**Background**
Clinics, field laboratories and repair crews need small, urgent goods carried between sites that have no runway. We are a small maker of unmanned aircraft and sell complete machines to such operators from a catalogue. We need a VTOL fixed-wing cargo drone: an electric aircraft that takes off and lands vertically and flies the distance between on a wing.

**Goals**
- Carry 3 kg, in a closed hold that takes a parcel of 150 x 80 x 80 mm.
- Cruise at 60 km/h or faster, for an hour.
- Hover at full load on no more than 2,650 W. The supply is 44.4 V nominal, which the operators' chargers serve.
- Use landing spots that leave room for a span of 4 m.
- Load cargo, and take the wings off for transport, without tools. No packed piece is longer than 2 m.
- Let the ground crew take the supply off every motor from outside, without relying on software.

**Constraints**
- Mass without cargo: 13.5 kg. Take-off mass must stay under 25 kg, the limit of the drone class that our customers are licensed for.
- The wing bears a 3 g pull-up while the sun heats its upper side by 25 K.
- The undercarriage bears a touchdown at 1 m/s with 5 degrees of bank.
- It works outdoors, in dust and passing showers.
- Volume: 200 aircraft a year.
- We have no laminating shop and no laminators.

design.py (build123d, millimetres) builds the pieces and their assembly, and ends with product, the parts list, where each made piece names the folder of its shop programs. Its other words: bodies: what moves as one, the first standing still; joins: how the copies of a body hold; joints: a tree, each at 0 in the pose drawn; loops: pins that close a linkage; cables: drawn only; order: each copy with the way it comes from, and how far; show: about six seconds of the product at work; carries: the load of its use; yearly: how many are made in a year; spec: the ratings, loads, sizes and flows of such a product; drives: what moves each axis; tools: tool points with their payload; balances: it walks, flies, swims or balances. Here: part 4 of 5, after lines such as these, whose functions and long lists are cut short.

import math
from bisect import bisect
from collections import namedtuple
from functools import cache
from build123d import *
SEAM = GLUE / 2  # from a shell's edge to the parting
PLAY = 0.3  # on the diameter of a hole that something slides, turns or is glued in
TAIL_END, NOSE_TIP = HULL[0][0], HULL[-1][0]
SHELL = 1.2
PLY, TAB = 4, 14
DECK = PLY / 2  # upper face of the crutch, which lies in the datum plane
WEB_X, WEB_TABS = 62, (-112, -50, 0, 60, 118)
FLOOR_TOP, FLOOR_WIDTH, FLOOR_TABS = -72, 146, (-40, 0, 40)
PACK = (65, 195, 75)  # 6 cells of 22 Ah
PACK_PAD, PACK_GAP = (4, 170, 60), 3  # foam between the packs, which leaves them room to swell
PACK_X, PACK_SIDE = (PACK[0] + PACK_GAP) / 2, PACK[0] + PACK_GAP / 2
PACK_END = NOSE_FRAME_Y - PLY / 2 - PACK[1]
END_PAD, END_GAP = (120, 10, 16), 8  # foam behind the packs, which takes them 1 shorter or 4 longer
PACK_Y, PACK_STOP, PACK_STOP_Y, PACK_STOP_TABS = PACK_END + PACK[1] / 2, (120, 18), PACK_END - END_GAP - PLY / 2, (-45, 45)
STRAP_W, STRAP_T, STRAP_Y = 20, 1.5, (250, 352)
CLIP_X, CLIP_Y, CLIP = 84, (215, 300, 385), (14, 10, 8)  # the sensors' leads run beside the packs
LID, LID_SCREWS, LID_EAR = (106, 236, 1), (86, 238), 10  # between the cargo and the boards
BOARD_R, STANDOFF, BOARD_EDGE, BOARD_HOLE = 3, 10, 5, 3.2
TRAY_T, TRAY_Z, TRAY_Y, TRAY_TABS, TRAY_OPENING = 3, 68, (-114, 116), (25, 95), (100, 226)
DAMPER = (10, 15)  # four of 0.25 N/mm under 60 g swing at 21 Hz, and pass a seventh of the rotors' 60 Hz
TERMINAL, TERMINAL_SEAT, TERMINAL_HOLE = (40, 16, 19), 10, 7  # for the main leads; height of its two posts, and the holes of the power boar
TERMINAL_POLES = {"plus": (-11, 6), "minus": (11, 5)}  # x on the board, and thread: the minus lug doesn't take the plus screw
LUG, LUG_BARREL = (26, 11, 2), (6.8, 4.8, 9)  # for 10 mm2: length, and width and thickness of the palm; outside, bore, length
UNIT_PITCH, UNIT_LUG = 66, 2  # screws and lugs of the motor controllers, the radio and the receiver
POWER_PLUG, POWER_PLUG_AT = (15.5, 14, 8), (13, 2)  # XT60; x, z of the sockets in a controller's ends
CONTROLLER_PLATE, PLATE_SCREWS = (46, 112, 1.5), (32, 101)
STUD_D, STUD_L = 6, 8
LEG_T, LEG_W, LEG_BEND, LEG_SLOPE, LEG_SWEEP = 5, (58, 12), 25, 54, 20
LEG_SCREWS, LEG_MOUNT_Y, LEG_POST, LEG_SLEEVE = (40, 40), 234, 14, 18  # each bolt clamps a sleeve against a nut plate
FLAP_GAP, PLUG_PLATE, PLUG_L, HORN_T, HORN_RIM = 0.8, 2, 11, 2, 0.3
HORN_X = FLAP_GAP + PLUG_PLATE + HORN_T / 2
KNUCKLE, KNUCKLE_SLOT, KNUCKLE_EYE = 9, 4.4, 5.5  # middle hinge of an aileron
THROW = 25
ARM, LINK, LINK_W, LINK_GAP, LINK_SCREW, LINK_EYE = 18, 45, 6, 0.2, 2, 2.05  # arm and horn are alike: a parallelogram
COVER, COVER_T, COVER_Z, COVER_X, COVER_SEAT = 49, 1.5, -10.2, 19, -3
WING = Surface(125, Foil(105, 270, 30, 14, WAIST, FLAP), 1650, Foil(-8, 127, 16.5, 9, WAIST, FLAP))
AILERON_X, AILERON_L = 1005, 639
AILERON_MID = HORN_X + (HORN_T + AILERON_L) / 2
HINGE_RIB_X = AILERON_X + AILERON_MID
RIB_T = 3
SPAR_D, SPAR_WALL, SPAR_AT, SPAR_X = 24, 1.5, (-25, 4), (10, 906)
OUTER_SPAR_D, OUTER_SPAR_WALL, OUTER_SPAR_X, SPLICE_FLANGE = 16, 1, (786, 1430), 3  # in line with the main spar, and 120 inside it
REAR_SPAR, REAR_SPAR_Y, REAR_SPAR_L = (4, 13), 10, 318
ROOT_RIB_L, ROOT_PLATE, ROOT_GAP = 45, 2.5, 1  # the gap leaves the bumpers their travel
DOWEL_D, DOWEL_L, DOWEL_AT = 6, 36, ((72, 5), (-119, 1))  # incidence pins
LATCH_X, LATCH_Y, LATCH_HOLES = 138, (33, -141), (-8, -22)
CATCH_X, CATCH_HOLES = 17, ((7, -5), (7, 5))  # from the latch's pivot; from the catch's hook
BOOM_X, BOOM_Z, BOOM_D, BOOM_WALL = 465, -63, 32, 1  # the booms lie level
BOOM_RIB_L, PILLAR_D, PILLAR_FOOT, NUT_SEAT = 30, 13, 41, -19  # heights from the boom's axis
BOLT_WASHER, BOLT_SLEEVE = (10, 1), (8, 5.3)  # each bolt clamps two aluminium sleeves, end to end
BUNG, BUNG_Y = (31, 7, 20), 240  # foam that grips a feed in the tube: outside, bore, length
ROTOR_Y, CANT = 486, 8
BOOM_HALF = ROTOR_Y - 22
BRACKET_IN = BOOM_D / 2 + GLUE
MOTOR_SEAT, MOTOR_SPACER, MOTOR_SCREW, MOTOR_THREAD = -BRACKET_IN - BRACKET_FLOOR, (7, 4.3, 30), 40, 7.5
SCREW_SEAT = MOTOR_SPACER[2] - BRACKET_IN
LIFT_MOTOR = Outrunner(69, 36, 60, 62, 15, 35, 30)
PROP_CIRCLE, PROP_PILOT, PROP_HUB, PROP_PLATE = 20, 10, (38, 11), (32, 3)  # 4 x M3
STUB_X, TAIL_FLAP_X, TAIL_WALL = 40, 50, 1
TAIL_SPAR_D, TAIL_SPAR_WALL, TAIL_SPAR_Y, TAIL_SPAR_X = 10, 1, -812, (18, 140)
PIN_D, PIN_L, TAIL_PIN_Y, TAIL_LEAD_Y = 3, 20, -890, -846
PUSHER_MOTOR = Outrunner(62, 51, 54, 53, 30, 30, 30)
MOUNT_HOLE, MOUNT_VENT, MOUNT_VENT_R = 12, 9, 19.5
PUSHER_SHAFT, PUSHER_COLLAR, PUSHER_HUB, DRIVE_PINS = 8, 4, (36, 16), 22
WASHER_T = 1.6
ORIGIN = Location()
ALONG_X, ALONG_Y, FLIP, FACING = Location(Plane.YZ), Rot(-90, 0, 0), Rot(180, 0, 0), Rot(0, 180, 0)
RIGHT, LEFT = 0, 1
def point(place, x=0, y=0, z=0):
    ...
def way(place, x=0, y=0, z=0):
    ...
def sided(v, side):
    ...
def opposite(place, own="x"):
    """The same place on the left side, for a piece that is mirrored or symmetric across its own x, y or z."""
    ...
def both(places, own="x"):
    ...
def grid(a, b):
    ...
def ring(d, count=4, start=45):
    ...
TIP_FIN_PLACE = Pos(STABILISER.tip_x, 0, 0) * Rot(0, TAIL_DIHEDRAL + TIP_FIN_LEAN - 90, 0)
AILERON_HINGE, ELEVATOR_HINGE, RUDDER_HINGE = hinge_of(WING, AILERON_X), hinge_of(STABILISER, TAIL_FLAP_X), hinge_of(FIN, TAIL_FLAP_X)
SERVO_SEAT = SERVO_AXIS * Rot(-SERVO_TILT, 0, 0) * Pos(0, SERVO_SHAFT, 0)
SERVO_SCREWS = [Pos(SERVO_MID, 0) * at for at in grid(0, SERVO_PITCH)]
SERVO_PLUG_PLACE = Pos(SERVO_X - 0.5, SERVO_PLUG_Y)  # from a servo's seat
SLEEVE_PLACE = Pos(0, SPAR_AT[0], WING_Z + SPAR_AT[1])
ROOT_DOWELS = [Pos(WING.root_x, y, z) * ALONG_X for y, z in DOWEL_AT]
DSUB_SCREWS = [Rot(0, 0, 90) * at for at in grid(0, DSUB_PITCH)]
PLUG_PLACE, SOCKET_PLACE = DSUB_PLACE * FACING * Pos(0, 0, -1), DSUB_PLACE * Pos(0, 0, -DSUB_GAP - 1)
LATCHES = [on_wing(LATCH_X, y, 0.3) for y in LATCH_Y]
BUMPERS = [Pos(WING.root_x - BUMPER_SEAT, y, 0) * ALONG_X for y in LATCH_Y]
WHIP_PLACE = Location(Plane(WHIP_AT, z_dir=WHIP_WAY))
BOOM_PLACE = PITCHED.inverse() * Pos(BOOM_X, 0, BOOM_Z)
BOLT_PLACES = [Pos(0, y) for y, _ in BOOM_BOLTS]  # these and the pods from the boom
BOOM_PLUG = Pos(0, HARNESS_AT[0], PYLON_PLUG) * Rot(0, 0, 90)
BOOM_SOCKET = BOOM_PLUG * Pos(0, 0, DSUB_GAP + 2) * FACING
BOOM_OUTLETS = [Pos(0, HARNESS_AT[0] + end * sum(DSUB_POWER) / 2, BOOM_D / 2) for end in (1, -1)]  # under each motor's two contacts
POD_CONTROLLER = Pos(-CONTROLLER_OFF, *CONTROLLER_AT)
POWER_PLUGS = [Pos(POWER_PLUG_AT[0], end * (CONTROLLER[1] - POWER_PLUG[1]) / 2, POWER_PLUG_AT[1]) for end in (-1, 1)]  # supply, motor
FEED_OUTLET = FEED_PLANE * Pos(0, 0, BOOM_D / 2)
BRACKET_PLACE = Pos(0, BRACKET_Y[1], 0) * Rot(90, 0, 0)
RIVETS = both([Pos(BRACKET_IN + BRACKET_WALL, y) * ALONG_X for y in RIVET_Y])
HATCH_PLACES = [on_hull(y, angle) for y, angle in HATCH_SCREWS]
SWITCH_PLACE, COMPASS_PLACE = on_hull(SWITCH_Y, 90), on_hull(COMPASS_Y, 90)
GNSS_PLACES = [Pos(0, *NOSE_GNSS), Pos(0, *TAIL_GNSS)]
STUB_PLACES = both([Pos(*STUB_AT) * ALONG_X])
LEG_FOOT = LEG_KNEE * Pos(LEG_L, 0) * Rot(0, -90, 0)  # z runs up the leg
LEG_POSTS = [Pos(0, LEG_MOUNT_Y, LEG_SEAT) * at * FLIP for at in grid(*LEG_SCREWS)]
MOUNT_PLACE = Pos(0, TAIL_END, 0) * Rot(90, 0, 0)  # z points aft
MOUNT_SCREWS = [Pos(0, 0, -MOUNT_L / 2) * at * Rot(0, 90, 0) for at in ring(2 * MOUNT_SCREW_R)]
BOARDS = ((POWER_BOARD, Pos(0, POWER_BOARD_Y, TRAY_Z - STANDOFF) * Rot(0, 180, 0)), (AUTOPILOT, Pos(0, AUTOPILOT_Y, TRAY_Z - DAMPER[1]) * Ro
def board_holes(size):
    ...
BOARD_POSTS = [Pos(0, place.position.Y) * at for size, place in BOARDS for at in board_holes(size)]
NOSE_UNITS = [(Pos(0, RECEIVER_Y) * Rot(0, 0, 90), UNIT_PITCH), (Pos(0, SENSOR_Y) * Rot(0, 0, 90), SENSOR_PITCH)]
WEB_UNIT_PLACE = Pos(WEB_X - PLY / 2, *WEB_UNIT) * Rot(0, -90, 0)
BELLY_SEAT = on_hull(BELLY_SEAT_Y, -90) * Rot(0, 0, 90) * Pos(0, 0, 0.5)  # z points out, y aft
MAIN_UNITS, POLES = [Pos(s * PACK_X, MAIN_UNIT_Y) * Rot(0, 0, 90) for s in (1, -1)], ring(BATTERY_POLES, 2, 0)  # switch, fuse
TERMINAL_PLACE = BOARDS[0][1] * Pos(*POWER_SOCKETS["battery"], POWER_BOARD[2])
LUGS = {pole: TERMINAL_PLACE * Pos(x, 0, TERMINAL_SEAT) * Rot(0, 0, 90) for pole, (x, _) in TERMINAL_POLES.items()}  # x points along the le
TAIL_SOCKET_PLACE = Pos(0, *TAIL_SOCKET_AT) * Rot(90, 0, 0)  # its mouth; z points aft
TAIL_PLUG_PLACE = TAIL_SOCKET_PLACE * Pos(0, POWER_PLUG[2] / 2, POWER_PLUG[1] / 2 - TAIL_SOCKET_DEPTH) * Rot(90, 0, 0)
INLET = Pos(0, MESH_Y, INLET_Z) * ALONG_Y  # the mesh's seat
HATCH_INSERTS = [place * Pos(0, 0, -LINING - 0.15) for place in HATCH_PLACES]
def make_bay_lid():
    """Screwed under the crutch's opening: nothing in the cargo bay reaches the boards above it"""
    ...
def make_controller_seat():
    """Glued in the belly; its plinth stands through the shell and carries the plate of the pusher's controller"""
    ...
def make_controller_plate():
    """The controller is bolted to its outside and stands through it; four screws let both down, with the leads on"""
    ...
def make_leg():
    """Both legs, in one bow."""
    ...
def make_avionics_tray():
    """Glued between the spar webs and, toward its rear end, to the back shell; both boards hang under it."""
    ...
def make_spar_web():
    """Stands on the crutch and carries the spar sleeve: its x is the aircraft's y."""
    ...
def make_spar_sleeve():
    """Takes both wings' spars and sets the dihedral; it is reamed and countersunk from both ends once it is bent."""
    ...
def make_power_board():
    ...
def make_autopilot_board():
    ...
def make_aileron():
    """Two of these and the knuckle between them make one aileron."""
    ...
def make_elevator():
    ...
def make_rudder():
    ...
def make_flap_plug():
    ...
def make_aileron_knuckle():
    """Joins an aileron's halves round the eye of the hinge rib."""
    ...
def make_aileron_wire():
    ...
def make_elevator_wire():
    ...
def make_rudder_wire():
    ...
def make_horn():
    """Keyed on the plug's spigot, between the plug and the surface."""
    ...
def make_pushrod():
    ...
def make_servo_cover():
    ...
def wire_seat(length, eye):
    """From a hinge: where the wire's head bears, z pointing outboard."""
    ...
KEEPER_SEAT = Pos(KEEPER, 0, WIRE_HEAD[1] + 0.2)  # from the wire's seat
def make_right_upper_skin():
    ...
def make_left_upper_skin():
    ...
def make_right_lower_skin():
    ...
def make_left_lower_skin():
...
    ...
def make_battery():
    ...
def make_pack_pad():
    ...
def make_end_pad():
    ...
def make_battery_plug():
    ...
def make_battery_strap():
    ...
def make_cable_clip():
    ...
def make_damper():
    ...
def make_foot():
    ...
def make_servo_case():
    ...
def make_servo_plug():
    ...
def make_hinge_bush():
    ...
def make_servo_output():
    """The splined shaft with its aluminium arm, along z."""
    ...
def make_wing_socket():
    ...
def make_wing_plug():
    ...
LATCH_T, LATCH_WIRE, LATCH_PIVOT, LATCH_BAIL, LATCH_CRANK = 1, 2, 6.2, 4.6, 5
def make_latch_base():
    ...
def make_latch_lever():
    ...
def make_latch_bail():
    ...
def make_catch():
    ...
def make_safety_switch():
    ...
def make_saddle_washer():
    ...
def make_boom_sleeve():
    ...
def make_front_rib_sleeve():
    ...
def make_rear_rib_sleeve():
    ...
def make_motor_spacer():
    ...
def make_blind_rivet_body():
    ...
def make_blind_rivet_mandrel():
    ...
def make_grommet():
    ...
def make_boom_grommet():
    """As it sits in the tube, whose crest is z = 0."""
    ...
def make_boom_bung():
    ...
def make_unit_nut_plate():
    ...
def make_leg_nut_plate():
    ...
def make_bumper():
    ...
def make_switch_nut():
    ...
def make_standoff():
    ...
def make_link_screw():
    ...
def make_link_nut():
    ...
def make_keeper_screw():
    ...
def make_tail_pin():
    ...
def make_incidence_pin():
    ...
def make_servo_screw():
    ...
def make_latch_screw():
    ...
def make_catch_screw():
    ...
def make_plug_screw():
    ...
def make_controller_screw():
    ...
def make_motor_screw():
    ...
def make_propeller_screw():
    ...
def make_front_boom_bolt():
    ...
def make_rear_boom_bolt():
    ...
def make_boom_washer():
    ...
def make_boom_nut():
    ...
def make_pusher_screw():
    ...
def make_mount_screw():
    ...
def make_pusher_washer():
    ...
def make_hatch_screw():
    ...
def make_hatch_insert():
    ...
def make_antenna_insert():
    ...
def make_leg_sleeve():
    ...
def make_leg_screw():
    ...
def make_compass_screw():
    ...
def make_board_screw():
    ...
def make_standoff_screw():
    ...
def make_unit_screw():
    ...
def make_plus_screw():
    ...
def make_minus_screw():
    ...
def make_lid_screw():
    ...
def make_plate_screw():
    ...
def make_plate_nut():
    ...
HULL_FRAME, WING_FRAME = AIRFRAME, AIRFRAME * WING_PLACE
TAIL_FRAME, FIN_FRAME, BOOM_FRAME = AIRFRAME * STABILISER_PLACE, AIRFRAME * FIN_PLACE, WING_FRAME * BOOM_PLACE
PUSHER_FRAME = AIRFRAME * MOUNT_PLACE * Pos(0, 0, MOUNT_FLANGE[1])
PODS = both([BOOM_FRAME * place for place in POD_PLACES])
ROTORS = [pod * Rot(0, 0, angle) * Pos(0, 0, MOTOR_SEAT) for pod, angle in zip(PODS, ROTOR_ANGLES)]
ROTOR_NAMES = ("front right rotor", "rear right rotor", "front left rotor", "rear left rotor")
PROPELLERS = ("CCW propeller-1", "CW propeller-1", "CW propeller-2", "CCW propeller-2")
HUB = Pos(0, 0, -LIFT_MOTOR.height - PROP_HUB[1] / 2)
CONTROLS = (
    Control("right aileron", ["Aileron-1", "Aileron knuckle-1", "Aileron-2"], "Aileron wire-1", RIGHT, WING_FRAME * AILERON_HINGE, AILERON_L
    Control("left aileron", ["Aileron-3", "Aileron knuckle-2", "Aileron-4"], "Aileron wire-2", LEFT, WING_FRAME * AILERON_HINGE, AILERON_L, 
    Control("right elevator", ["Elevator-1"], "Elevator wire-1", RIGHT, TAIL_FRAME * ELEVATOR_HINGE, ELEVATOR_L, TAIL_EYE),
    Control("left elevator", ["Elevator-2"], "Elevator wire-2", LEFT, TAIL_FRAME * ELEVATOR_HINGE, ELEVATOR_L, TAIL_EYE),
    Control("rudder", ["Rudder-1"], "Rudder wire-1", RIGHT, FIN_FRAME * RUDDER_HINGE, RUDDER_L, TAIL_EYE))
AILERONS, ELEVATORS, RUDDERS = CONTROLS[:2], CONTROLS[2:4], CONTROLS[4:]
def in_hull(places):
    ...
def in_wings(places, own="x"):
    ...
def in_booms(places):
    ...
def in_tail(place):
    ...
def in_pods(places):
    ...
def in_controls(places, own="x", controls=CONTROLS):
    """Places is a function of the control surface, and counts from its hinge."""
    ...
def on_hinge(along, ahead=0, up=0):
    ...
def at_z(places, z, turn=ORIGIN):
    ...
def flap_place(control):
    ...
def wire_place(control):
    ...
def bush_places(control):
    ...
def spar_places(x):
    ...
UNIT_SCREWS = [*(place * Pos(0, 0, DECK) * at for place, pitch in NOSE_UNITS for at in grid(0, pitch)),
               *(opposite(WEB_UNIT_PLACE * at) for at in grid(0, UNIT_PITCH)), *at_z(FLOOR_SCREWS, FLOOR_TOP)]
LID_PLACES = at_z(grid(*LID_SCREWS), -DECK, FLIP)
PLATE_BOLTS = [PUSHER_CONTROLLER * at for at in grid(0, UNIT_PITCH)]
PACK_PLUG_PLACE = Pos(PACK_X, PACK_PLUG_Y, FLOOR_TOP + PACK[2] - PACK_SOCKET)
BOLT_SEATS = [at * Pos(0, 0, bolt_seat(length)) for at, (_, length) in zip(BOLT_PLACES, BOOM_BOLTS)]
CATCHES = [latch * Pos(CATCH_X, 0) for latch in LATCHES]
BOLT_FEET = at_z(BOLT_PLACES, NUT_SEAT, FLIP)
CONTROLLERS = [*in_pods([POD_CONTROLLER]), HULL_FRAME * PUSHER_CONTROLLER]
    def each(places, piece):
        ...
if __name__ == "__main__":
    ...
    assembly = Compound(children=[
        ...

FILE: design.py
        *each(both([HULL_FRAME * Pos(WEB_X, 0) * ALONG_X], "z"), make_spar_web()),  # Spar web
        HULL_FRAME * SLEEVE_PLACE * make_spar_sleeve(),  # Spar sleeve-1
        HULL_FRAME * make_leg(),  # Leg-1
        *each(both([HULL_FRAME * LEG_FOOT]), make_foot()),  # Foot
        *each(in_hull(at_z(LEG_POSTS, 0, FLIP)), make_leg_sleeve()),  # Leg sleeve
        *each(in_hull(at_z(LEG_POSTS, -LEG_SLEEVE, FLIP * Rot(0, 0, 90))), make_leg_nut_plate()),  # Leg nut plate
        *each(in_hull(at_z(LEG_POSTS, LEG_T)), make_leg_screw()),  # Leg screw
        *each(in_hull(HATCH_INSERTS), make_hatch_insert()),  # Hatch insert
        *each(in_hull(HATCH_PLACES), make_hatch_screw()),  # Hatch screw
        *each(both([HULL_FRAME * Pos(PACK_X, PACK_Y, FLOOR_TOP)]), make_battery()),  # Battery
        HULL_FRAME * Pos((PACK_GAP - PACK_PAD[0]) / 2, PACK_Y, FLOOR_TOP + PACK[2] / 2) * make_pack_pad(),  # Pack pad-1
        HULL_FRAME * Pos(0, PACK_END - END_GAP + END_PAD[1] / 2, FLOOR_TOP + PACK_STOP[1] / 2) * make_end_pad(),  # End pad-1
        *each(both(in_hull([Pos(CLIP_X, y, DECK) for y in CLIP_Y])), make_cable_clip()),  # Cable clip
        *each(in_hull([Pos(0, y, FLOOR_TOP + (PACK[2] - PLY) / 2) for y in STRAP_Y]), make_battery_strap()),  # Battery strap
        *each(both([HULL_FRAME * PACK_PLUG_PLACE]), make_battery_plug()),  # Battery plug
        HULL_FRAME * MAIN_UNITS[0] * Pos(0, 0, FLOOR_TOP) * make_main_switch(),  # Main switch-1
        HULL_FRAME * MAIN_UNITS[1] * Pos(0, 0, FLOOR_TOP) * make_main_fuse(),  # Main fuse-1
        HULL_FRAME * Pos(0, 0, TRAY_Z + TRAY_T / 2) * make_avionics_tray(),  # Avionics tray-1
        HULL_FRAME * BOARDS[0][1] * make_power_board(),  # Power board-1
        HULL_FRAME * TERMINAL_PLACE * make_main_terminal(),  # Main terminal-1
        HULL_FRAME * LUGS["plus"] * make_plus_lug(),  # Plus lug-1
        HULL_FRAME * LUGS["minus"] * make_minus_lug(),  # Minus lug-1
        HULL_FRAME * LUGS["plus"] * Pos(0, 0, LUG[2]) * make_plus_screw(),  # Plus screw-1
        HULL_FRAME * LUGS["minus"] * Pos(0, 0, LUG[2]) * make_minus_screw(),  # Minus screw-1
        HULL_FRAME * BOARDS[1][1] * make_autopilot_board(),  # Autopilot board-1
        *each(in_hull(at_z(BOARD_POSTS[:4], TRAY_Z - STANDOFF)), make_standoff()),  # Standoff
        *each(in_hull(at_z(BOARD_POSTS[4:], TRAY_Z - DAMPER[1])), make_damper()),  # Damper
        *each(in_hull(at_z(BOARD_POSTS, TRAY_Z + TRAY_T)), make_standoff_screw()),  # Standoff screw
        *each(in_hull([place * Pos(0, 0, size[2]) * at for size, place in BOARDS for at in board_holes(size)]), make_board_screw()),  # Board screw
        HULL_FRAME * NOSE_UNITS[0][0] * Pos(0, 0, DECK) * make_satellite_receiver(),  # Satellite receiver-1
        HULL_FRAME * NOSE_UNITS[1][0] * Pos(0, 0, DECK) * make_airspeed_sensor(),  # Airspeed sensor-1
        HULL_FRAME * opposite(WEB_UNIT_PLACE) * make_radio(),  # Radio-1
        *each(in_hull(at_z(UNIT_SCREWS, UNIT_LUG) + at_z(PLATE_BOLTS, -UNIT_LUG, FLIP)), make_unit_screw()),  # Unit screw
        *each(in_hull(at_z(UNIT_SCREWS + LID_PLACES, -PLY, FLIP)), make_unit_nut_plate()),  # Unit nut plate
        HULL_FRAME * Pos(0, 0, -DECK - LID[2] / 2) * make_bay_lid(),  # Bay lid-1
        *each(in_hull(at_z(LID_PLACES, LID[2])), make_lid_screw()),  # Lid screw
        HULL_FRAME * make_controller_seat(),  # Controller seat-1
        HULL_FRAME * BELLY_SEAT * Pos(0, 0, CONTROLLER_PLATE[2] / 2) * make_controller_plate(),  # Controller plate-1
        *each(in_hull(at_z(PLATE_BOLTS, CONTROLLER_PLATE[2])), make_plate_nut()),  # Plate nut
        *each(in_hull(at_z([BELLY_SEAT * at for at in grid(*PLATE_SCREWS)], CONTROLLER_PLATE[2])), make_plate_screw()),  # Plate screw
        HULL_FRAME * SWITCH_PLACE * make_safety_switch(),  # Safety switch-1
        HULL_FRAME * SWITCH_PLACE * Pos(0, 0, -SHELL - 0.08) * FLIP * make_switch_nut(),  # Switch nut-1
        HULL_FRAME * COMPASS_PLACE * Pos(0, 0, -SHELL - 0.05) * make_compass(),  # Compass-1
        HULL_FRAME * COMPASS_PLACE * make_compass_screw(),  # Compass screw-1
        HULL_FRAME * Pos(0, NOSE_TIP) * ALONG_Y * make_pitot(),  # Pitot-1
        HULL_FRAME * INLET * make_inlet_mesh(),  # Inlet mesh-1
        *each([*in_hull(GNSS_PLACES + STUB_PLACES), *in_wings([WHIP_PLACE])], make_antenna_insert()),  # Antenna insert
        *each(in_hull(GNSS_PLACES), make_satellite_antenna()),  # Satellite antenna
        *each(in_hull(STUB_PLACES), make_stub_antenna()),  # Stub antenna
        *each(in_wings([WHIP_PLACE]), make_whip_antenna()),  # Whip antenna

        WING_FRAME * make_right_root_fairing(),  # Right root fairing-1
        WING_FRAME * make_right_upper_skin(),  # Right upper skin-1
        WING_FRAME * make_right_lower_skin(),  # Right lower skin-1
        WING_FRAME * make_right_root_rib(),  # Right root rib-1
        WING_FRAME * make_right_boom_rib(),  # Right boom rib-1
        WING_FRAME * make_right_servo_rib(),  # Right servo rib-1
        WING_FRAME * make_right_wing_tip(),  # Right wing tip-1
        WING_FRAME * WINGLET_PLACE * make_right_winglet(),  # Right winglet-1
        opposite(WING_FRAME) * make_left_root_fairing(),  # Left root fairing-1
        opposite(WING_FRAME) * make_left_upper_skin(),  # Left upper skin-1
        opposite(WING_FRAME) * make_left_lower_skin(),  # Left lower skin-1
        opposite(WING_FRAME) * make_left_root_rib(),  # Left root rib-1
        opposite(WING_FRAME) * make_left_boom_rib(),  # Left boom rib-1
        opposite(WING_FRAME) * make_left_servo_rib(),  # Left servo rib-1
        opposite(WING_FRAME) * make_left_wing_tip(),  # Left wing tip-1
        opposite(WING_FRAME * WINGLET_PLACE) * make_left_winglet(),  # Left winglet-1
        WING_FRAME * make_right_root_core(),  # Right root core-1
        WING_FRAME * make_right_middle_core(),  # Right middle core-1
        WING_FRAME * make_right_outer_core(),  # Right outer core-1
        WING_FRAME * make_right_tip_core(),  # Right tip core-1
        opposite(WING_FRAME) * make_left_root_core(),  # Left root core-1
        opposite(WING_FRAME) * make_left_middle_core(),  # Left middle core-1
        opposite(WING_FRAME) * make_left_outer_core(),  # Left outer core-1
        opposite(WING_FRAME) * make_left_tip_core(),  # Left tip core-1
        *each(in_wings([Pos(HINGE_RIB_X, 0) * ALONG_X], "z"), make_rib_f()),  # Rib F
        *each(spar_places(SPAR_X), make_main_spar()),  # Main spar
        *each(spar_places(OUTER_SPAR_X), make_spar_splice()),  # Spar splice
        *each(spar_places(OUTER_SPAR_X), make_outer_spar()),  # Outer spar
        *each(in_wings([AILERON_HINGE * on_hinge(AILERON_MID, REAR_SPAR_Y, SEAM) * turn * Pos(0, 0, RIB_T / 2 + PLAY) for turn in (FLIP, ORIGIN)]), make_rear_spar()),  # Rear spar
        *each(in_wings(at_z(BUMPERS, 0, FLIP)), make_bumper()),  # Bumper
        *each(in_wings(at_z(ROOT_DOWELS, -DOWEL_L / 2)), make_incidence_pin()),  # Incidence pin
        *each(in_wings([PLUG_PLACE]) + in_booms([BOOM_PLUG]), make_wing_plug()),  # Wing plug
        *each(in_wings([SOCKET_PLACE]) + in_booms([BOOM_SOCKET]), make_wing_socket()),  # Wing socket
        *each([place for half in (PLUG_PLACE, SOCKET_PLACE, BOOM_PLACE * BOOM_PLUG, BOOM_PLACE * BOOM_SOCKET) for place in in_wings(at_z([half * at for at in DSUB_SCREWS], 1))], make_plug_screw()),  # Plug screw
        *each(in_wings(LATCHES, "y"), make_latch_base()),  # Latch base
        *each(in_wings(LATCHES, "y"), make_latch_lever()),  # Latch lever
        *each(in_wings(LATCHES, "y"), make_latch_bail()),  # Latch bail
        *each(in_wings(CATCHES, "y"), make_catch()),  # Catch
        *each(in_wings([latch * Pos(x, 0, LATCH_T) for latch in LATCHES for x in LATCH_HOLES]), make_latch_screw()),  # Latch screw
        *each(in_wings([catch * Pos(*at, LATCH_T) for catch in CATCHES for at in CATCH_HOLES]), make_catch_screw()),  # Catch screw

        BOOM_FRAME * make_right_boom(),  # Right boom-1
        opposite(BOOM_FRAME) * make_left_boom(),  # Left boom-1
        *each(in_booms(BOOM_OUTLETS) + in_pods([FEED_OUTLET]), make_boom_grommet()),  # Boom grommet
        *each(in_pods([Pos(0, BUNG_Y - ROTOR_Y - BUNG[2] / 2) * ALONG_Y]), make_boom_bung()),  # Boom bung
        *each(both([BOOM_FRAME]), make_pylon()),  # Pylon
        *each(in_booms(at_z(BOLT_PLACES, NUT_SEAT)), make_boom_sleeve()),  # Boom sleeve
        *each(in_booms(at_z(BOLT_PLACES[:1], PILLAR_FOOT)), make_front_rib_sleeve()),  # Front rib sleeve
        *each(in_booms(at_z(BOLT_PLACES[1:], PILLAR_FOOT)), make_rear_rib_sleeve()),  # Rear rib sleeve
        *each(in_booms(at_z(BOLT_SEATS[:1], BOLT_WASHER[1])), make_front_boom_bolt()),  # Front boom bolt
        *each(in_booms(at_z(BOLT_SEATS[1:], BOLT_WASHER[1])), make_rear_boom_bolt()),  # Rear boom bolt
        *each(in_booms(BOLT_FEET), make_saddle_washer()),  # Saddle washer
        *each(in_booms(BOLT_FEET) + in_booms(BOLT_SEATS), make_boom_washer()),  # Boom washer
        *each(in_booms(at_z(BOLT_FEET, BOLT_WASHER[1])), make_boom_nut()),  # Boom nut
        *each(in_pods([BRACKET_PLACE]), make_motor_bracket()),  # Motor bracket
        *each(in_pods(RIVETS), make_blind_rivet_body()),  # Bracket rivet
        *each(in_pods(RIVETS), make_blind_rivet_mandrel()),  # Rivet mandrel
        *each(in_pods(at_z(ring(LIFT_MOTOR.circle), -BRACKET_IN)), make_motor_spacer()),  # Motor spacer
        *each(PODS, make_pod_top()),  # Pod top
        *each(PODS, make_pod_bottom()),  # Pod bottom
        *each(CONTROLLERS, make_motor_controller()),  # Motor controller
        *each([place * POWER_PLUGS[0] for place in CONTROLLERS], make_feed_plug()),  # Feed plug
        *each([*(place * POWER_PLUGS[1] for place in CONTROLLERS), HULL_FRAME * TAIL_PLUG_PLACE], make_motor_plug()),  # Motor plug
        HULL_FRAME * TAIL_SOCKET_PLACE * make_motor_socket(),  # Motor socket-1
        *each(in_pods(at_z([POD_CONTROLLER * at for at in grid(0, UNIT_PITCH)], -UNIT_LUG, FLIP)), make_controller_screw()),  # Controller screw
        *each(at_z(PODS, MOTOR_SEAT, FLIP), make_lift_motor_base()),  # Lift motor base
        *each(at_z(PODS, MOTOR_SEAT, FLIP), make_lift_motor_windings()),  # Lift motor windings
        *each(at_z(ROTORS, 0, FLIP), make_lift_motor_bell()),  # Lift motor bell
        *each(in_pods(at_z(ring(LIFT_MOTOR.circle), SCREW_SEAT)), make_motor_screw()),  # Motor screw
        *each([ROTORS[0] * HUB, ROTORS[3] * HUB], make_ccw_propeller()),  # CCW propeller
        *each([ROTORS[1] * HUB, ROTORS[2] * HUB], make_cw_propeller()),  # CW propeller
        *each(at_z([rotor * HUB for rotor in ROTORS], -(PROP_HUB[1] + PROP_PLATE[1]) / 2), make_propeller_plate()),  # Propeller plate
        *each(at_z([rotor * HUB * at for rotor in ROTORS for at in ring(PROP_CIRCLE)], -PROP_HUB[1] / 2 - PROP_PLATE[1], FLIP), make_propeller_screw()),  # Propeller screw

        TAIL_FRAME * make_right_stabiliser(),  # Right stabiliser-1
        TAIL_FRAME * TIP_FIN_PLACE * make_right_tip_fin(),  # Right tip fin-1
        opposite(TAIL_FRAME) * make_left_stabiliser(),  # Left stabiliser-1
        opposite(TAIL_FRAME * TIP_FIN_PLACE) * make_left_tip_fin(),  # Left tip fin-1
        FIN_FRAME * make_ventral_fin(),  # Ventral fin-1
        FIN_FRAME * make_skid(),  # Skid-1
        *each(in_tail(TAIL_SPAR_PLACE * Pos(0, 0, TAIL_SPAR_X[0] - STUB_X)), make_tail_spar()),  # Tail spar
        *each(in_tail(TAIL_PIN_PLACE * Pos(0, 0, -PIN_L / 2)), make_tail_pin()),  # Tail pin
        HULL_FRAME * MOUNT_PLACE * make_pusher_mount(),  # Pusher mount-1
        HULL_FRAME * MOUNT_PLACE * Pos(0, MOUNT_VENT_R) * make_grommet(),  # Grommet-1
        *each(in_hull([MOUNT_PLACE * at for at in MOUNT_SCREWS]), make_mount_screw()),  # Mount screw
        *each(in_hull([MOUNT_PLACE * at * FLIP for at in ring(PUSHER_MOTOR.circle)]), make_pusher_screw()),  # Pusher screw
        PUSHER_FRAME * make_pusher_motor_base(),  # Pusher motor base-1
        PUSHER_FRAME * make_pusher_motor_windings(),  # Pusher motor windings-1
        PUSHER_FRAME * make_pusher_motor_bell(),  # Pusher motor bell-1
        PUSHER_FRAME * Pos(0, 0, PUSHER_SEAT + PUSHER_HUB[1] / 2) * FLIP * make_pusher_propeller(),  # Pusher propeller-1
        PUSHER_FRAME * Pos(0, 0, PUSHER_NUT - WASHER_T) * make_pusher_washer(),  # Pusher washer-1
        PUSHER_FRAME * Pos(0, 0, PUSHER_NUT) * make_spinner(),  # Spinner-1

        *each(in_controls(lambda c: [*flap_place(c), on_hinge(AILERON_MID + KNUCKLE / 2)], "y", AILERONS), make_aileron()),  # Aileron
        *each(in_controls(lambda _: [on_hinge(AILERON_MID)], "y", AILERONS), make_aileron_knuckle()),  # Aileron knuckle

        *each(in_controls(flap_place, "y", ELEVATORS), make_elevator()),  # Elevator
        *each(in_controls(flap_place, "y", RUDDERS), make_rudder()),  # Rudder
        *each(in_controls(lambda c: [on_hinge(HORN_X - HORN_T / 2), on_hinge(HORN_X + HORN_T / 2 + c.length) * FLIP], "y"), make_flap_plug()),  # Flap plug
        *each(in_controls(wire_place, "y", AILERONS), make_aileron_wire()),  # Aileron wire
        *each(in_controls(wire_place, "y", ELEVATORS), make_elevator_wire()),  # Elevator wire
        *each(in_controls(wire_place, "y", RUDDERS), make_rudder_wire()),  # Rudder wire
        *each(in_controls(bush_places), make_hinge_bush()),  # Hinge bush
        *each(in_controls(lambda c: [wire_seat(c.length, c.eye) * KEEPER_SEAT]), make_keeper_screw()),  # Keeper screw
        *each(in_controls(lambda _: [on_hinge(HORN_X)], "z"), make_horn()),  # Horn
        *each(in_controls(lambda _: [SERVO_SEAT], "z"), make_servo_case()),  # Servo case
        *each(in_controls(lambda _: [SERVO_SEAT * SERVO_PLUG_PLACE]), make_servo_plug()),  # Servo plug
        *each(in_controls(lambda _: [on_hinge(HORN_X, LINK)]), make_servo_output()),  # Servo output
        *each(in_controls(lambda _: [SERVO_SEAT], "y"), make_servo_cover()),  # Servo cover
        *each(in_controls(lambda _: at_z([SERVO_SEAT * at for at in SERVO_SCREWS], COVER_SEAT, FLIP)), make_servo_screw()),  # Servo screw
        *each(in_controls(lambda _: [on_hinge(HORN_X + HORN_T + LINK_GAP, LINK / 2, -ARM)]), make_pushrod()),  # Pushrod
        *each(in_controls(lambda _: [on_hinge(HORN_X + 1.5 * HORN_T + 2 * LINK_GAP, ahead, -ARM) for ahead in (0, LINK)]), make_link_screw()),  # Link screw
        *each(in_controls(lambda _: [on_hinge(HORN_X - HORN_T / 2, ahead, -ARM) * FLIP for ahead in (0, LINK)]), make_link_nut()),  # Link nut
    ])


# ================================================================ Product

SIDES = ("Right", "Left")
CORE_NAMES = ("root core", "middle core", "outer core", "tip core")
WHITE = "white paint"


def copies(name, count=1, group=0):
    """The names of one group of count copies: a side's, a pod's or a control surface's."""
    return [f"{name}-{group * count + k + 1}" for k in range(count)]


def made(material, finish, *names):
    return {name: {"folder": name.lower().replace(" ", "_"), "material": material, "finish": finish} for name in names}


def handed(*names):
    return [f"{side} {name}" for name in names for side in SIDES]


def unit(name, material, finish, grams, threads=()):
    return {"bought": name, "material": material, "finish": finish, "grams": grams, "threads": list(threads)}


def thread(d, pitch, z0, z1, places=(ORIGIN,), male=False):
    return [{"male": male, "d": d, "pitch": pitch, "from": point(place, z=z0), "to": point(place, z=z1)} for place in places]


LIFT_UNIT = "brushless outrunner motor 6215, 130 KV, for 12 cells, 36 A"
PUSHER_UNIT = "brushless outrunner motor 5330, 140 KV, for 12 cells, 45 A, shaft M8"
SERVO_UNIT = "wing servo 30 x 10 x 35, digital, steel gears, 7.4 V, 1 N m, 2 A at stall, with arm and socket"
LATCH_UNIT = "toggle latch with safety catch and lever stop, 50 x 18, wire bail, zinc steel, 300 N"
RIVET_UNIT = "blind rivet 4 x 6, dome, aluminium, grip 1 to 3"
BOLT_UNIT = "spring bolt 60 x 27, bevelled, 12 throw, 8 N spring, stainless steel"
SWITCH_UNIT = "panel push button 12 mm, latching, two poles, flush, gold contacts, 2 A"
STUD = thread(STUD_D, 1, 0, 1 - STUD_L, male=True)
PIECES = {
    **made("ABS", WHITE, "Belly shell", "Back shell", "Hatch", *handed("upper skin", "lower skin")),
    **made("ASA", "white plastic", "Aileron", "Elevator", "Rudder", "Cargo pan", "Flap plug", "Servo cover"),
    **made("PC-ABS", WHITE, "Pod top", "Pod bottom"),
    **made("PA12", WHITE, "Nose cone", "Tail cone", "Ventral fin", "Skid", "Pylon", *handed("root fairing", "wing tip", "winglet", "stabiliser", "tip fin")),
    **made("PA12", "white plastic", "Hatch arch", "Antenna ring", "Leg mount", "Spar splice", "Aileron knuckle", *handed("root rib", "boom rib", "servo rib")),
    **made("PA12", "white plastic", "Pan guide", "Cargo cradle", "Front catch block", "Rear catch block", "Controller seat"),
    **made("PC V0", "clear", "Bay lid"),
    **made("foam", "white foam", *handed(*CORE_NAMES)),
    **made("plywood", "plywood", "Crutch", "Avionics tray", "Battery floor", "Pack stop", "Nose frame", "Front bay frame", "Rear bay frame", "Back frame", "Tail frame", "Spar web", "Keel", "Rib F"),
    **made("spruce", "spruce", "Rear spar"),
    **made("aluminium 7075-T6", "aluminium", "Main spar", "Outer spar", "Tail spar"),
    **made("aluminium 6061-T6", "aluminium", "Spar sleeve", "Horn", "Pushrod", "Motor bracket"),
    **made("aluminium 6061-T6", WHITE, *handed("boom")),
    **made("aluminium 7075-T6", WHITE, "Leg"),
    **made("aluminium 6061-T6", "black anodised", "Propeller plate", "Pusher mount", "Spinner", "Controller plate"),
    **made("stainless steel 304", "stainless steel", "Aileron wire", "Elevator wire", "Rudder wire"),
    **made("FR4", "green plastic", "Power board", "Autopilot board"),
    "Lift motor base": unit(LIFT_UNIT, "aluminium 7075", "black anodised", 45, thread(4, 0.7, 0, MOTOR_THREAD, ring(LIFT_MOTOR.circle))),
    "Lift motor windings": unit(LIFT_UNIT, "copper on silicon steel", "copper", 170),
    "Lift motor bell": unit(LIFT_UNIT, "aluminium and steel", "black anodised", 115, thread(3, 0.5, LIFT_MOTOR.height, LIFT_MOTOR.height - 4.8, ring(PROP_CIRCLE))),
    "Pusher motor base": unit(PUSHER_UNIT, "aluminium 7075", "black anodised", 50, thread(4, 0.7, 0, MOTOR_THREAD, ring(PUSHER_MOTOR.circle))),
    "Pusher motor windings": unit(PUSHER_UNIT, "copper on silicon steel", "copper", 270),
    "Pusher motor bell": unit(PUSHER_UNIT, "aluminium and steel", "black anodised", 190, thread(PUSHER_SHAFT, 1.25, PUSHER_TIP, PUSHER_NUT - 4, male=True)),
    "CCW propeller": unit("carbon propeller 24 x 8, counter-clockwise", "carbon fibre", "#2b2724 plastic", 65),
    "CW propeller": unit("carbon propeller 24 x 8, clockwise", "carbon fibre", "#2b2724 plastic", 65),
    "Pusher propeller": unit("carbon propeller 21 x 12", "carbon fibre", "#2b2724 plastic", 70),
    "Motor controller": unit("brushless speed controller 60 V 60 A, sensorless, with heat sink and sockets", "aluminium", "black anodised", 55),
    "Feed plug": unit("XT60 plug with signal contact, 30 A, 60 A peak", "PA6 and brass", "yellow plastic", 4),
    "Motor plug": unit("three-pole motor plug with contacts of 3.5 that click in, 30 A, 60 A peak", "PA6 and brass", "yellow plastic", 4),
    "Motor socket": unit("three-pole motor socket, 30 A, 60 A peak", "PA6 and brass", "yellow plastic", 5),
    "Servo plug": unit("servo plug, three poles, 3 A", "PA6 and brass", "black plastic", 0.4),
    "Hinge bush": unit("sintered bronze bush 2.05 x 4 x 4", "sintered bronze", "bronze", 0.3),
    "Servo case": unit(SERVO_UNIT, "aluminium", "dark grey paint", 26),
    "Servo output": unit(SERVO_UNIT, "aluminium", "aluminium", 3, thread(LINK_SCREW, 0.4, HORN_T / 2, -HORN_T / 2, [Pos(0, -ARM)])),
    "Battery": unit("lithium-ion battery pack 6S 22.2 V 22 Ah, 220 A, with protection board, thermistor, pull loop and QS10 socket", "lithium cells", "dark blue plastic", 1950),
    "Pack pad": unit("self-adhesive foam pad 170 x 60 x 4", "foam", "black foam", 3),
    "End pad": unit("self-adhesive foam pad 120 x 16 x 10", "foam", "black foam", 1.5),
    "Pan pad": unit("self-adhesive foam pad 20 x 6 x 3", "foam", "black foam", 0.1),
    "Pan seal": unit("self-adhesive EPDM foam tape 6 x 4, 740 long", "foam", "black foam", 2.5),
    "Inlet mesh": unit("filter disc 20, woven stainless wire, mesh 0.5", "stainless steel 304", "stainless steel", 0.3),
    "Cable clip": unit("self-adhesive cable clip 14 x 10", "PA6", "white plastic", 0.5),
    "Damper": unit("silicone gel mount 10 x 15, M3 female both ends, 0.25 N/mm", "silicone", "blue rubber", 2, thread(3, 0.5, 0, 6) + thread(3, 0.5, DAMPER[1], DAMPER[1] - 6)),
    "Cargo bolt case": unit(BOLT_UNIT, "stainless steel 304", "stainless steel", 18),
    "Cargo bolt": unit(BOLT_UNIT, "stainless steel 304", "stainless steel", 20),
    "Cargo strap": {**unit("hook-and-loop strap 20 x 600", "webbing", "black fabric", 14), "flexible": True},
    "Battery plug": unit("anti-spark plug QS10, two poles, 200 A", "PA6 and brass", "black plastic", 32),
    "Main fuse": unit("MIDI fuse 150 A 58 V in a holder with a lid", "PA6", "black plastic", 55),
    "Main switch": unit("solid-state main switch 60 V 200 A, soft start, two button inputs, fused tap of 3 A", "aluminium", "black anodised", 65),
    "Main terminal": unit("board terminal, two posts M6 and M5 in a shroud, 200 A", "brass and PA6", "black plastic", 28, [
        one for x, d in TERMINAL_POLES.values() for one in thread(d, {5: 0.8, 6: 1}[d], TERMINAL_SEAT, 1, [Pos(x, 0)])]),
    "Plus lug": unit("bare ring terminal 10 mm2, M6", "copper, tinned", "tin", 3.6),
    "Minus lug": unit("bare ring terminal 10 mm2, M5", "copper, tinned", "tin", 3.7),
    "Battery strap": {**unit("hook-and-loop strap 20 x 500", "webbing", "black fabric", 12), "flexible": True},
    "Satellite receiver": unit("two-antenna RTK satellite receiver 5 V 1 W", "aluminium", "dark grey paint", 55),
    "Radio": unit("data radio 5 V 5 W, four antenna ports", "aluminium", "dark grey paint", 50),
    "Airspeed sensor": unit("differential pressure sensor module 5 V 0.02 W, I2C", "ABS", "black plastic", 6),
    "Compass": unit("compass module 5 V 0.02 W, I2C", "ABS", "black plastic", 4, thread(3, 0.5, 0, -6)),
    "Satellite antenna": unit("helical satellite antenna 42 x 40, M6 stud", "ABS", "black plastic", 28, STUD),
    "Whip antenna": unit("whip antenna 9 x 295, M6 stud", "ABS", "black plastic", 26, STUD),
    "Stub antenna": unit("stub antenna 9 x 48, M6 stud", "ABS", "black plastic", 7, STUD),
    "Pitot": unit("pitot-static tube 6 x 96", "aluminium", WHITE, 8),
    "Safety switch": unit(SWITCH_UNIT, "stainless steel 304", "stainless steel", 6, thread(12, 0.75, 0, -12, male=True)),
    "Switch nut": unit("panel nut M12 x 0.75", "brass", "nickel", 1, thread(12, 0.75, 0, 3)),
    "Wing plug": unit("D-sub plug 9W4, 4 x 40 A and 5 x 5 A", "steel and PBT", "nickel", 18),
    "Wing socket": unit("D-sub socket 9W4, 4 x 40 A and 5 x 5 A", "steel and PBT", "nickel", 18),
    "Latch base": unit(LATCH_UNIT, "zinc steel", "zinc steel", 3.6),
    "Latch lever": unit(LATCH_UNIT, "zinc steel", "zinc steel", 4.9),
    "Latch bail": unit(LATCH_UNIT, "zinc steel", "zinc steel", 1.8),
    "Catch": unit("catch plate for toggle latch 50, 18 wide, zinc steel, 400 N", "zinc steel", "zinc steel", 2),
    "Foot": unit("rubber end cap for 12 x 5 flat bar", "rubber", "white rubber", 5),
    "Saddle washer": unit("saddle washer 16 for 32 mm tube, bore 8.3", "PA6", "white plastic", 1),
    "Boom sleeve": unit("spacer 8 x 5.3 x 60, aluminium", "aluminium", "aluminium", 4.6),
    "Front rib sleeve": unit("spacer 8 x 5.3 x 30, aluminium", "aluminium", "aluminium", 2.3),
    "Rear rib sleeve": unit("spacer 8 x 5.3 x 10, aluminium", "aluminium", "aluminium", 0.8),
    "Leg sleeve": unit("spacer 8 x 5.3 x 18, aluminium", "aluminium", "aluminium", 1.4),
    "Motor spacer": unit("spacer 7 x 4.3 x 30, aluminium", "aluminium", "aluminium", 1.9),
    "Bracket rivet": {**unit(RIVET_UNIT, "aluminium AlMg3.5", "aluminium", 0.29), "set": True},
    "Rivet mandrel": {**unit(RIVET_UNIT, "mild steel", "zinc steel", 0.29), "set": True},
    "Grommet": unit("rubber grommet for a 9 mm hole in 3 mm plate, bore 7", "rubber", "black rubber", 0.3),
    "Boom grommet": {**unit("rubber grommet for a 14 mm hole, 14 x 10, 1 mm panel", "rubber", "black rubber", 1), "flexible": True},
    "Boom bung": unit("foam ring 31 x 7 x 20, slit", "foam", "black foam", 0.7),
    "Unit nut plate": unit("bonded nut plate M3, self-locking", "stainless steel 304", "stainless steel", 1, thread(3, 0.5, 0, 4)),
    "Leg nut plate": unit("bonded nut plate M5, self-locking", "stainless steel 304", "stainless steel", 3.8, thread(5, 0.8, 0, 6)),
    "Standoff": unit("hexagon standoff M3 x 10, female-female, 5.5 across flats, brass", "brass", "brass", 1.7, thread(3, 0.5, 0, STANDOFF / 2) + thread(3, 0.5, STANDOFF, STANDOFF / 2)),
    # Machine screws that meet no locking nut have a nylon patch on their thread
    **{name: {"bought": size} for name, size in {
        "Bumper": "FOOT 10x5", "Leg screw": "ISO7380 M5x30",
        "Hatch insert": "INSERT M4x6", "Antenna insert": "INSERT M6x8", "Hatch screw": "ISO7380 M4x8", "Cargo bolt screw": "TAPPING 2.9x9.5",
        "Standoff screw": "ISO7380 M3x8", "Board screw": "ISO7380 M3x6", "Unit screw": "ISO7380 M3x10",
        "Incidence pin": "ISO2338 6x36", "Plug screw": "TAPPING 2.9x9.5", "Latch screw": "TAPPING 2.9x9.5",
        "Catch screw": "TAPPING 2.9x9.5", "Boom washer": "ISO7089 M5",
        "Boom nut": "ISO7040 M5", "Controller screw": "TAPPING 2.9x9.5", "Motor screw": "ISO4762 M4x40",
        "Propeller screw": "ISO4762 M3x18", "Tail pin": "ISO2338 3x20", "Pusher screw": "ISO4762 M4x8",
        "Pusher washer": "ISO7089 M8", "Keeper screw": "TAPPING 2.9x6.5", "Servo screw": "TAPPING 2.2x9.5", "Link screw": "ISO4762 M2x8",
        "Link nut": "ISO10511 M2", "Plus screw": "ISO4762 M6x10", "Minus screw": "ISO4762 M5x10", "Lid screw": "ISO7380 M3x10",
        "Plate screw": "TAPPING 2.9x9.5", "Plate nut": "ISO10511 M3"}.items()},
    **{name: {"bought": size, "finish": "zinc steel"} for name, size in {
        "Front boom bolt": "ISO4762 M5x100", "Rear boom bolt": "ISO4762 M5x80", "Mount screw": "ISO7380 M3x6"}.items()},
    "Compass screw": {"bought": "ISO7380 M3x6", "material": "titanium grade 2", "finish": "titanium"}}  # not magnetic


# ---- Joins

def joined(how, first, *others):
    return [[first, other, how] for other in others]


def wing_joins(side):
    hand, n = SIDES[side], side + 1
    cores, blocks = [f"{hand} {name}-1" for name in CORE_NAMES], [f"{hand} {name} rib-1" for name in ("root", "boom", "servo")]
    pods = range(2 * side, 2 * side + 2)
    return [
        *joined("glue", f"Main spar-{n}", *blocks[:2], *cores[:2], f"Spar splice-{n}"),
        *joined("glue", f"Outer spar-{n}", f"Spar splice-{n}", blocks[2], f"Rib F-{n}", *cores[2:]),
        *(join for skin in ("upper", "lower") for join in joined(
            "glue", f"{hand} {skin} skin-1", *cores, *blocks, f"Rib F-{n}", *copies("Rear spar", 2, side), f"{hand} wing tip-1")),
        *joined("glue", f"{hand} wing tip-1", f"{hand} winglet-1"),
        *joined("glue", f"{hand} upper skin-1", f"{hand} lower skin-1"),
        *joined("glue", blocks[0], *copies("Incidence pin", 2, side)),
        *joined("glue", blocks[1], f"Front rib sleeve-{n}", f"Rear rib sleeve-{n}"),
        *joined("glue", f"Pylon-{n}", *copies("Boom sleeve", 2, side)),
        *joined("press", f"{hand} boom-1", *copies("Boom bung", 2, side)),
        *joined("glue", f"{hand} boom-1", f"Pylon-{n}", *(name for part in ("Boom sleeve", "Motor bracket", "Pod top", "Pod bottom") for name in copies(part, 2, side))),
        *(join for k in pods for join in joined("glue", f"Pod top-{k + 1}", f"Pod bottom-{k + 1}", *copies("Motor spacer", 4, k))),
        *([rivet, mandrel, "crimp"] for rivet, mandrel in zip(copies("Bracket rivet", 8, side), copies("Rivet mandrel", 8, side))),
        *joined("glue", "Back shell-1", f"{hand} root fairing-1"),
        *joined("glue", f"{hand} root fairing-1", *copies("Bumper", 2, side)),
        *joined("press", f"{hand} root fairing-1", f"Antenna insert-{4 + n}")]


def control_joins(k):
    inner, outer = copies("Flap plug", 2, k)
    row = [f"Horn-{k + 1}", inner, *CONTROLS[k].parts, outer]
    return [*([a, b, "glue"] for a, b in zip(row, row[1:])), *([eye, bush, "glue"] for eye, bush in zip(HINGE_EYES[k], copies("Hinge bush", 2, k))),
            [f"Servo case-{k + 1}", f"Servo plug-{k + 1}", "press"]]


TAIL_PANELS = (("Right stabiliser-1", "Right tip fin-1"), ("Left stabiliser-1", "Left tip fin-1"), ("Ventral fin-1", "Skid-1"))
HINGE_EYES = (*((f"{hand} servo rib-1", f"{hand} wing tip-1") for hand in SIDES), *TAIL_PANELS)
CATCH_BLOCKS = ["Front catch block-1", "Rear catch block-1"]
UNIT_COPIES = {"nose": range(1, 5), "radio": range(5, 7), "floor": range(7, 11)}
NUT_PLATES = {where: [f"Unit nut plate-{n}" for n in numbers] for where, numbers in {**UNIT_COPIES, "lid": range(11, 15)}.items()}
SCREWS = {where: [f"Unit screw-{n}" for n in numbers] for where, numbers in {**UNIT_COPIES, "plate": range(11, 13)}.items()}
LOWER_FRAMES = ["Nose frame-1", "Front bay frame-1", "Rear bay frame-1", "Tail frame-2"]
UPPER_FRAMES = ["Hatch arch-1", "Back frame-1", "Antenna ring-1", "Tail frame-1", *copies("Spar web", 2)]
JOINS = [
    *joined("glue", "Belly shell-1", "Back shell-1"),
    *joined("glue", "Crutch-1", *LOWER_FRAMES, *UPPER_FRAMES, "Tail cone-1", *copies("Cable clip", 6), *NUT_PLATES["nose"], *NUT_PLATES["lid"]),
    *joined("glue", "Battery floor-1", *LOWER_FRAMES[:2], "Pack stop-1", *NUT_PLATES["floor"]),
    *(join for keel in copies("Keel", 2) for join in joined("glue", keel, "Battery floor-1", *LOWER_FRAMES[:2], "Leg mount-1", "Belly shell-1")),
    *joined("glue", "Leg mount-1", *copies("Leg sleeve", 4), *copies("Leg nut plate", 4)),
    *joined("glue", "Leg-1", *copies("Foot", 2)),
    *([block, frame_name, "glue"] for block, frame_name in zip(CATCH_BLOCKS, LOWER_FRAMES[1:])),
    *joined("glue", "Cargo pan-1", "Pan guide-1", "Cargo cradle-1", "Pan seal-1"),
    *joined("glue", "Pan guide-1", *copies("Pan pad", 4)),
    *joined("tie", "Cargo strap-1", "Cargo cradle-1"),
    *joined("glue", "Pack stop-1", "End pad-1"),
    *joined("glue", "Avionics tray-1", *copies("Spar web", 2), "Back shell-1"),
    *(join for k in range(len(CONTROLLERS)) for join in joined("press", f"Motor controller-{k + 1}", f"Feed plug-{k + 1}", f"Motor plug-{k + 1}")),
    *joined("glue", "Tail cone-1", "Motor socket-1"),
    *joined("press", "Motor socket-1", "Motor plug-6"),
    *joined("solder", "Power board-1", "Main terminal-1"),
    *joined("glue", "Spar web-2", *NUT_PLATES["radio"]),
    *joined("glue", "Battery-1", "Pack pad-1"),
    *([pack, plug, "press"] for pack, plug in zip(copies("Battery", 2), copies("Battery plug", 2))),
    *joined("glue", "Spar sleeve-1", *copies("Spar web", 2)),
    *joined("glue", "Belly shell-1", "Crutch-1", *LOWER_FRAMES, *CATCH_BLOCKS, "Leg mount-1", "Controller seat-1", "Nose cone-1", "Tail cone-1"),
    *joined("glue", "Back shell-1", "Crutch-1", *UPPER_FRAMES, "Tail cone-1"),
    *joined("glue", "Nose cone-1", "Pitot-1", "Inlet mesh-1"),
    *joined("press", "Hatch arch-1", *copies("Hatch insert", 2)),
    *joined("press", "Nose cone-1", *copies("Hatch insert", 2, 1), "Antenna insert-1"),
    *joined("glue", "Antenna ring-1", "Compass-1"),
    *joined("press", "Antenna ring-1", "Antenna insert-2", "Antenna insert-3", "Antenna insert-4"),
    *(join for strap in copies("Battery strap", 2) for join in joined("tie", strap, *copies("Battery", 2), "Battery floor-1")),
    *(join for k, (part, tip) in enumerate(TAIL_PANELS) for join in (
        *joined("glue", "Tail cone-1", f"Tail spar-{k + 1}", f"Tail pin-{k + 1}"), *joined("glue", part, "Tail cone-1", f"Tail spar-{k + 1}", tip))),
    *wing_joins(RIGHT), *wing_joins(LEFT),
    *(join for k in range(len(CONTROLS)) for join in control_joins(k))]


# ---- Axes

def hinge_joint(name, on, place, side=RIGHT, **more):
    """A hinge about z of a place."""
    return {"name": name, "type": "hinge", "on": on, "moves": name, "at": sided(place.position, side), "axis": sided(way(place, z=1), side) * (-1 if side == LEFT else 1), **more}


# The latches open only to take a wing off, and the spring bolts only to load; they stand shut, as part of the airframe
BODIES, JOINTS, LOOPS, DRIVES = {"airframe": ["Crutch-1"]}, [], [], []
# 130 KV give 0.073 N m an ampere: 22 A steady, 36 A at the peak. Hover takes 46 N a rotor, at 3,650 rpm and 1.5 N m; 44.4 V give 80 N at 4,800 rpm.
for k, name in enumerate(ROTOR_NAMES):
    BODIES[name] = [f"Lift motor bell-{k + 1}", PROPELLERS[k], f"Propeller plate-{k + 1}", *copies("Propeller screw", 4, k)]
    JOINTS.append(hinge_joint(name, "airframe", ROTORS[k]))
    DRIVES.append({"joint": name, "by": [f"Lift motor windings-{k + 1}", f"Lift motor bell-{k + 1}"], "rated": 1.6, "peak": 2.6, "speed": 28800})
# 140 KV give 0.068 N m an ampere: 25 A steady, 44 A at the peak. Cruise at 21.5 m/s takes 14 N and 1.1 N m; at rest 44.4 V give 75 N at 5,500 rpm.
BODIES["pusher"] = ["Pusher motor bell-1", "Pusher propeller-1", "Pusher washer-1", "Spinner-1"]
JOINTS.append(hinge_joint("pusher", "airframe", PUSHER_FRAME))
DRIVES.append({"joint": "pusher", "by": ["Pusher motor windings-1", "Pusher motor bell-1"], "rated": 1.7, "peak": 3, "speed": 33000})
# At 30 m/s and full throw an aileron asks 0.26 N m of its servo.
for k, control in enumerate(CONTROLS):
    servo, rod, screws, nuts = f"{control.name} servo", f"{control.name} pushrod", copies("Link screw", 2, k), copies("Link nut", 2, k)
    BODIES[control.name] = [*control.parts, f"Horn-{k + 1}", *copies("Flap plug", 2, k), screws[0], nuts[0]]
    BODIES[servo] = [f"Servo output-{k + 1}", screws[1], nuts[1]]
    BODIES[rod] = [f"Pushrod-{k + 1}"]
    JOINTS += [hinge_joint(servo, "airframe", control.hinge * on_hinge(HORN_X, LINK), control.side, range=[-THROW, THROW]),
               hinge_joint(rod, servo, control.hinge * on_hinge(HORN_X + HORN_T, LINK, -ARM), control.side, range=[-THROW, THROW]),
               hinge_joint(control.name, "airframe", control.hinge * on_hinge(0), control.side, range=[-THROW, THROW])]
    eye = hinge_joint(rod, rod, control.hinge * on_hinge(HORN_X + HORN_T, 0, -ARM), control.side)
    LOOPS.append({"between": [rod, control.name], "at": eye["at"], "axis": eye["axis"]})
    DRIVES.append({"joint": servo, "by": [f"Servo case-{k + 1}", f"Servo output-{k + 1}"], "rated": 0.35, "peak": 1, "speed": 500})


# ---- Order of assembly

UP, AHEAD, OUT = Vector(0, 0, 1), Vector(0, 1, 0), Vector(1, 0, 0)


def put(names, toward=None, travel=0):
    return {"put": [names] if isinstance(names, str) else list(names), **({"from": toward, "travel": travel} if travel else {})}


def along_own(names, places, travel):
    """Screws, inserts and the like, each along its own axis."""
    return [put(name, way(place, z=1), travel) for name, place in zip(names, places)]


def fitted(name, steps, toward, travel):
    """Built aside, then put on as one."""
    return [{"group": name, "steps": steps}, put(f"@{name}", toward, travel)]


def control_steps(k):
    """Bushes and tip, servo, surface, hinge wire and linkage; all after the tip come out again."""
    control, n = CONTROLS[k], k + 1
    span, aft, down = (sided(v, control.side) for v in (way(control.hinge, x=1), way(control.hinge, y=-1), way(control.hinge * SERVO_SEAT, z=-1)))
    (inner, outer), bushes = copies("Flap plug", 2, k), copies("Hinge bush", 2, k)
    return [
        put(bushes[0], span, 8), *fitted(f"{control.name} tip", [put(HINGE_EYES[k][1]), put(bushes[1], -span, 8)], span, 20),
        *fitted(f"{control.name} servo", [put([f"Servo case-{n}", f"Servo output-{n}"]), put(f"Servo plug-{n}", -span, 6)], down, 25),
        put(f"Servo cover-{n}", down, 25), put(copies("Servo screw", 2, k), down, 25),
        *fitted(control.name, [put(inner), *(put(name, span, 20) for name in (f"Horn-{n}", *control.parts, outer))], aft, 70),
        put(control.wire, span, control.length + control.eye + 45), put(f"Keeper screw-{n}", span, 30),
        put(f"Pushrod-{n}", span, 10), put(copies("Link screw", 2, k), span, 10), put(copies("Link nut", 2, k), -span, 6)]


def plug_steps(k):
    """A controller is plugged in the hand, on the slack of its leads."""
    ahead = way(CONTROLLERS[k], y=1)
    return [put(f"Feed plug-{k + 1}", -ahead, POWER_PLUG[1] + 2), put(f"Motor plug-{k + 1}", ahead, POWER_PLUG[1] + 2)]


def rotor_steps(k):
    """A feed goes bare end first through both its grommets before the boom's end is closed; motor and controller come out again."""
    up, n = way(PODS[k], z=1), k + 1
    return [
        put(f"Boom bung-{n}", way(PODS[k], y=1), BOOM_HALF - BUNG_Y + BUNG[2]), put(f"Boom grommet-{4 + n}", way(PODS[k] * FEED_OUTLET, z=1), 12),
        put(f"Motor bracket-{n}", -up, 30), *along_own(zip(copies("Bracket rivet", 4, k), copies("Rivet mandrel", 4, k)), [PODS[k] * at for at in RIVETS], 12),
        put(f"Pod bottom-{n}", -up, 40), put(f"Pod top-{n}", up, 25), put(copies("Motor spacer", 4, k), up, 45),
        put([f"Lift motor {part}-{n}" for part in ("base", "windings", "bell")], -up, 20), put(copies("Motor screw", 4, k), up, 55),
        *fitted(f"controller {n}", [put(f"Motor controller-{n}"), *plug_steps(k)], -up, 25), put(copies("Controller screw", 2, k), -up, 15)]


def propeller_steps(k):
    down = way(PODS[k], z=-1)
    return [put(PROPELLERS[k], down, 20), put(f"Propeller plate-{k + 1}", down, 10), put(copies("Propeller screw", 4, k), down, 25)]


def wing_steps(side):
    hand, n = SIDES[side], side + 1
    out, up, plumb = (sided(v, side) for v in (way(WING_FRAME, x=1), way(WING_FRAME, z=1), way(BOOM_FRAME, z=1)))
    boom = [
        put(f"{hand} boom-1"), put(copies("Boom grommet", 2, side), plumb, 12), put(copies("Boom sleeve", 2, side), plumb, 40), put(f"Pylon-{n}", plumb, 40),
        put(f"Wing plug-{2 + n}", plumb, 30), put(copies("Plug screw", 2, 4 + side), plumb, 25), *rotor_steps(2 * side), *rotor_steps(2 * side + 1)]
    rib = [put(f"{hand} boom rib-1"), put([f"Front rib sleeve-{n}", f"Rear rib sleeve-{n}", f"Wing socket-{2 + n}"], -plumb, 35), put(copies("Plug screw", 2, 6 + side), -plumb, 20)]
    wing = [  # the harness, with its plug, socket and servo lead, is laid in before the cores and skins
        put(f"Main spar-{n}"), put(f"{hand} root rib-1", -out, WING.root_x + ROOT_RIB_L), *fitted(f"{hand.lower()} boom rib", rib, out, SPAR_X[1] - BOOM_X + 25),
        *(put(f"{name}-{n}", out, SPAR_X[1] - OUTER_SPAR_X[0] + 10) for name in ("Spar splice", "Outer spar")),
        put(f"{hand} servo rib-1", out, OUTER_SPAR_X[1] - AILERON_X + 25), put(f"Rib F-{n}", out, OUTER_SPAR_X[1] - HINGE_RIB_X + 25),
        put([*copies("Incidence pin", 2, side), f"Wing plug-{n}"], -out, 25), put(copies("Plug screw", 2, side), -out, 15),
        put(copies("Rear spar", 2, side), up, 25), put([f"{hand} {name}-1" for name in CORE_NAMES], up, 45),
        put(f"{hand} upper skin-1", up, 40), put(f"{hand} lower skin-1", -up, 40), *control_steps(side),
        put(f"{hand} winglet-1", sided(way(WING_FRAME * WINGLET_PLACE, x=1, y=-0.4), side), 20),
        *fitted(f"{hand.lower()} boom", boom, -plumb, 25), put(copies("Boom washer", 2, 2 + side), plumb, 25), put([f"Front boom bolt-{n}", f"Rear boom bolt-{n}"], plumb, 120),
        put(copies("Saddle washer", 2, side), -plumb, 15), put(copies("Boom washer", 2, side), -plumb, 12), put(copies("Boom nut", 2, side), -plumb, 12)]
    steps = [
        *fitted(f"{hand.lower()} fairing", [
            put(f"{hand} root fairing-1"), put(f"Antenna insert-{4 + n}", sided(way(WING_FRAME * WHIP_PLACE, z=1), side), 12),
            put([f"Wing socket-{n}", *copies("Bumper", 2, side)], out, 25), put(copies("Plug screw", 2, 2 + side), out, 20)], out, 90),
        *fitted(f"{hand.lower()} wing", wing, out, WING.root_x + 5)]
    for k, latch in enumerate(LATCHES):
        normal, m = sided(way(WING_FRAME * latch, z=1), side), 2 * side + k
        steps += [
            put(f"Catch-{m + 1}", normal, 12), put(copies("Catch screw", 2, m), normal, 15),
            {"put": [f"Latch {part}-{m + 1}" for part in ("base", "lever", "bail")], "path": [normal * 0.6 - out * 2.4, normal * 15]},
            put(copies("Latch screw", 2, m), normal, 20)]
    return steps


def tail_steps(k):
    out = sided(way(FIN_FRAME if k == 2 else TAIL_FRAME, x=1), CONTROLS[2 + k].side)
    return [put([f"Tail spar-{k + 1}", f"Tail pin-{k + 1}"], out, 30), put(TAIL_PANELS[k][0], out, TAIL_SPAR_X[1] - STUB_X + 5), *control_steps(2 + k)]


SPAR_WAY, BELLY_WAY = way(WING_FRAME, x=1), way(BELLY_SEAT, z=1)
ORDER = [
    put("Battery floor-1"), put("Nose frame-1", AHEAD, 10), put([*copies("Keel", 2), *NUT_PLATES["floor"]], -UP, 60), put("Front bay frame-1", -AHEAD, 10),
    *fitted("leg mount", [put("Leg mount-1"), put(copies("Leg sleeve", 4), -UP, 25), put(copies("Leg nut plate", 4), UP, 30)], -UP, 60),
    put(["Pack stop-1", "Main switch-1", "Main fuse-1"], UP, 10), put("End pad-1", AHEAD, 10), put(SCREWS["floor"], UP, 15), put("Crutch-1", UP, 10),
    {"put": copies("Battery strap", 2), "in_place": "threaded"},  # while the floor's underside lies open
    put(["Rear bay frame-1", "Tail frame-2", *NUT_PLATES["nose"]], -UP, 10), put(["Back frame-1", "Tail frame-1", *copies("Cable clip", 6), *NUT_PLATES["lid"]], UP, 10),
    put(CATCH_BLOCKS, -UP, 30),
    *fitted("hatch arch", [put("Hatch arch-1"), *along_own(copies("Hatch insert", 2), HATCH_INSERTS, 12)], UP, 10),
    *fitted("antenna ring", [
        put("Antenna ring-1"), *along_own(copies("Antenna insert", 4)[1:], [GNSS_PLACES[1], *STUB_PLACES], 15), put("Compass-1", way(COMPASS_PLACE, z=-1), 12)], UP, 10),
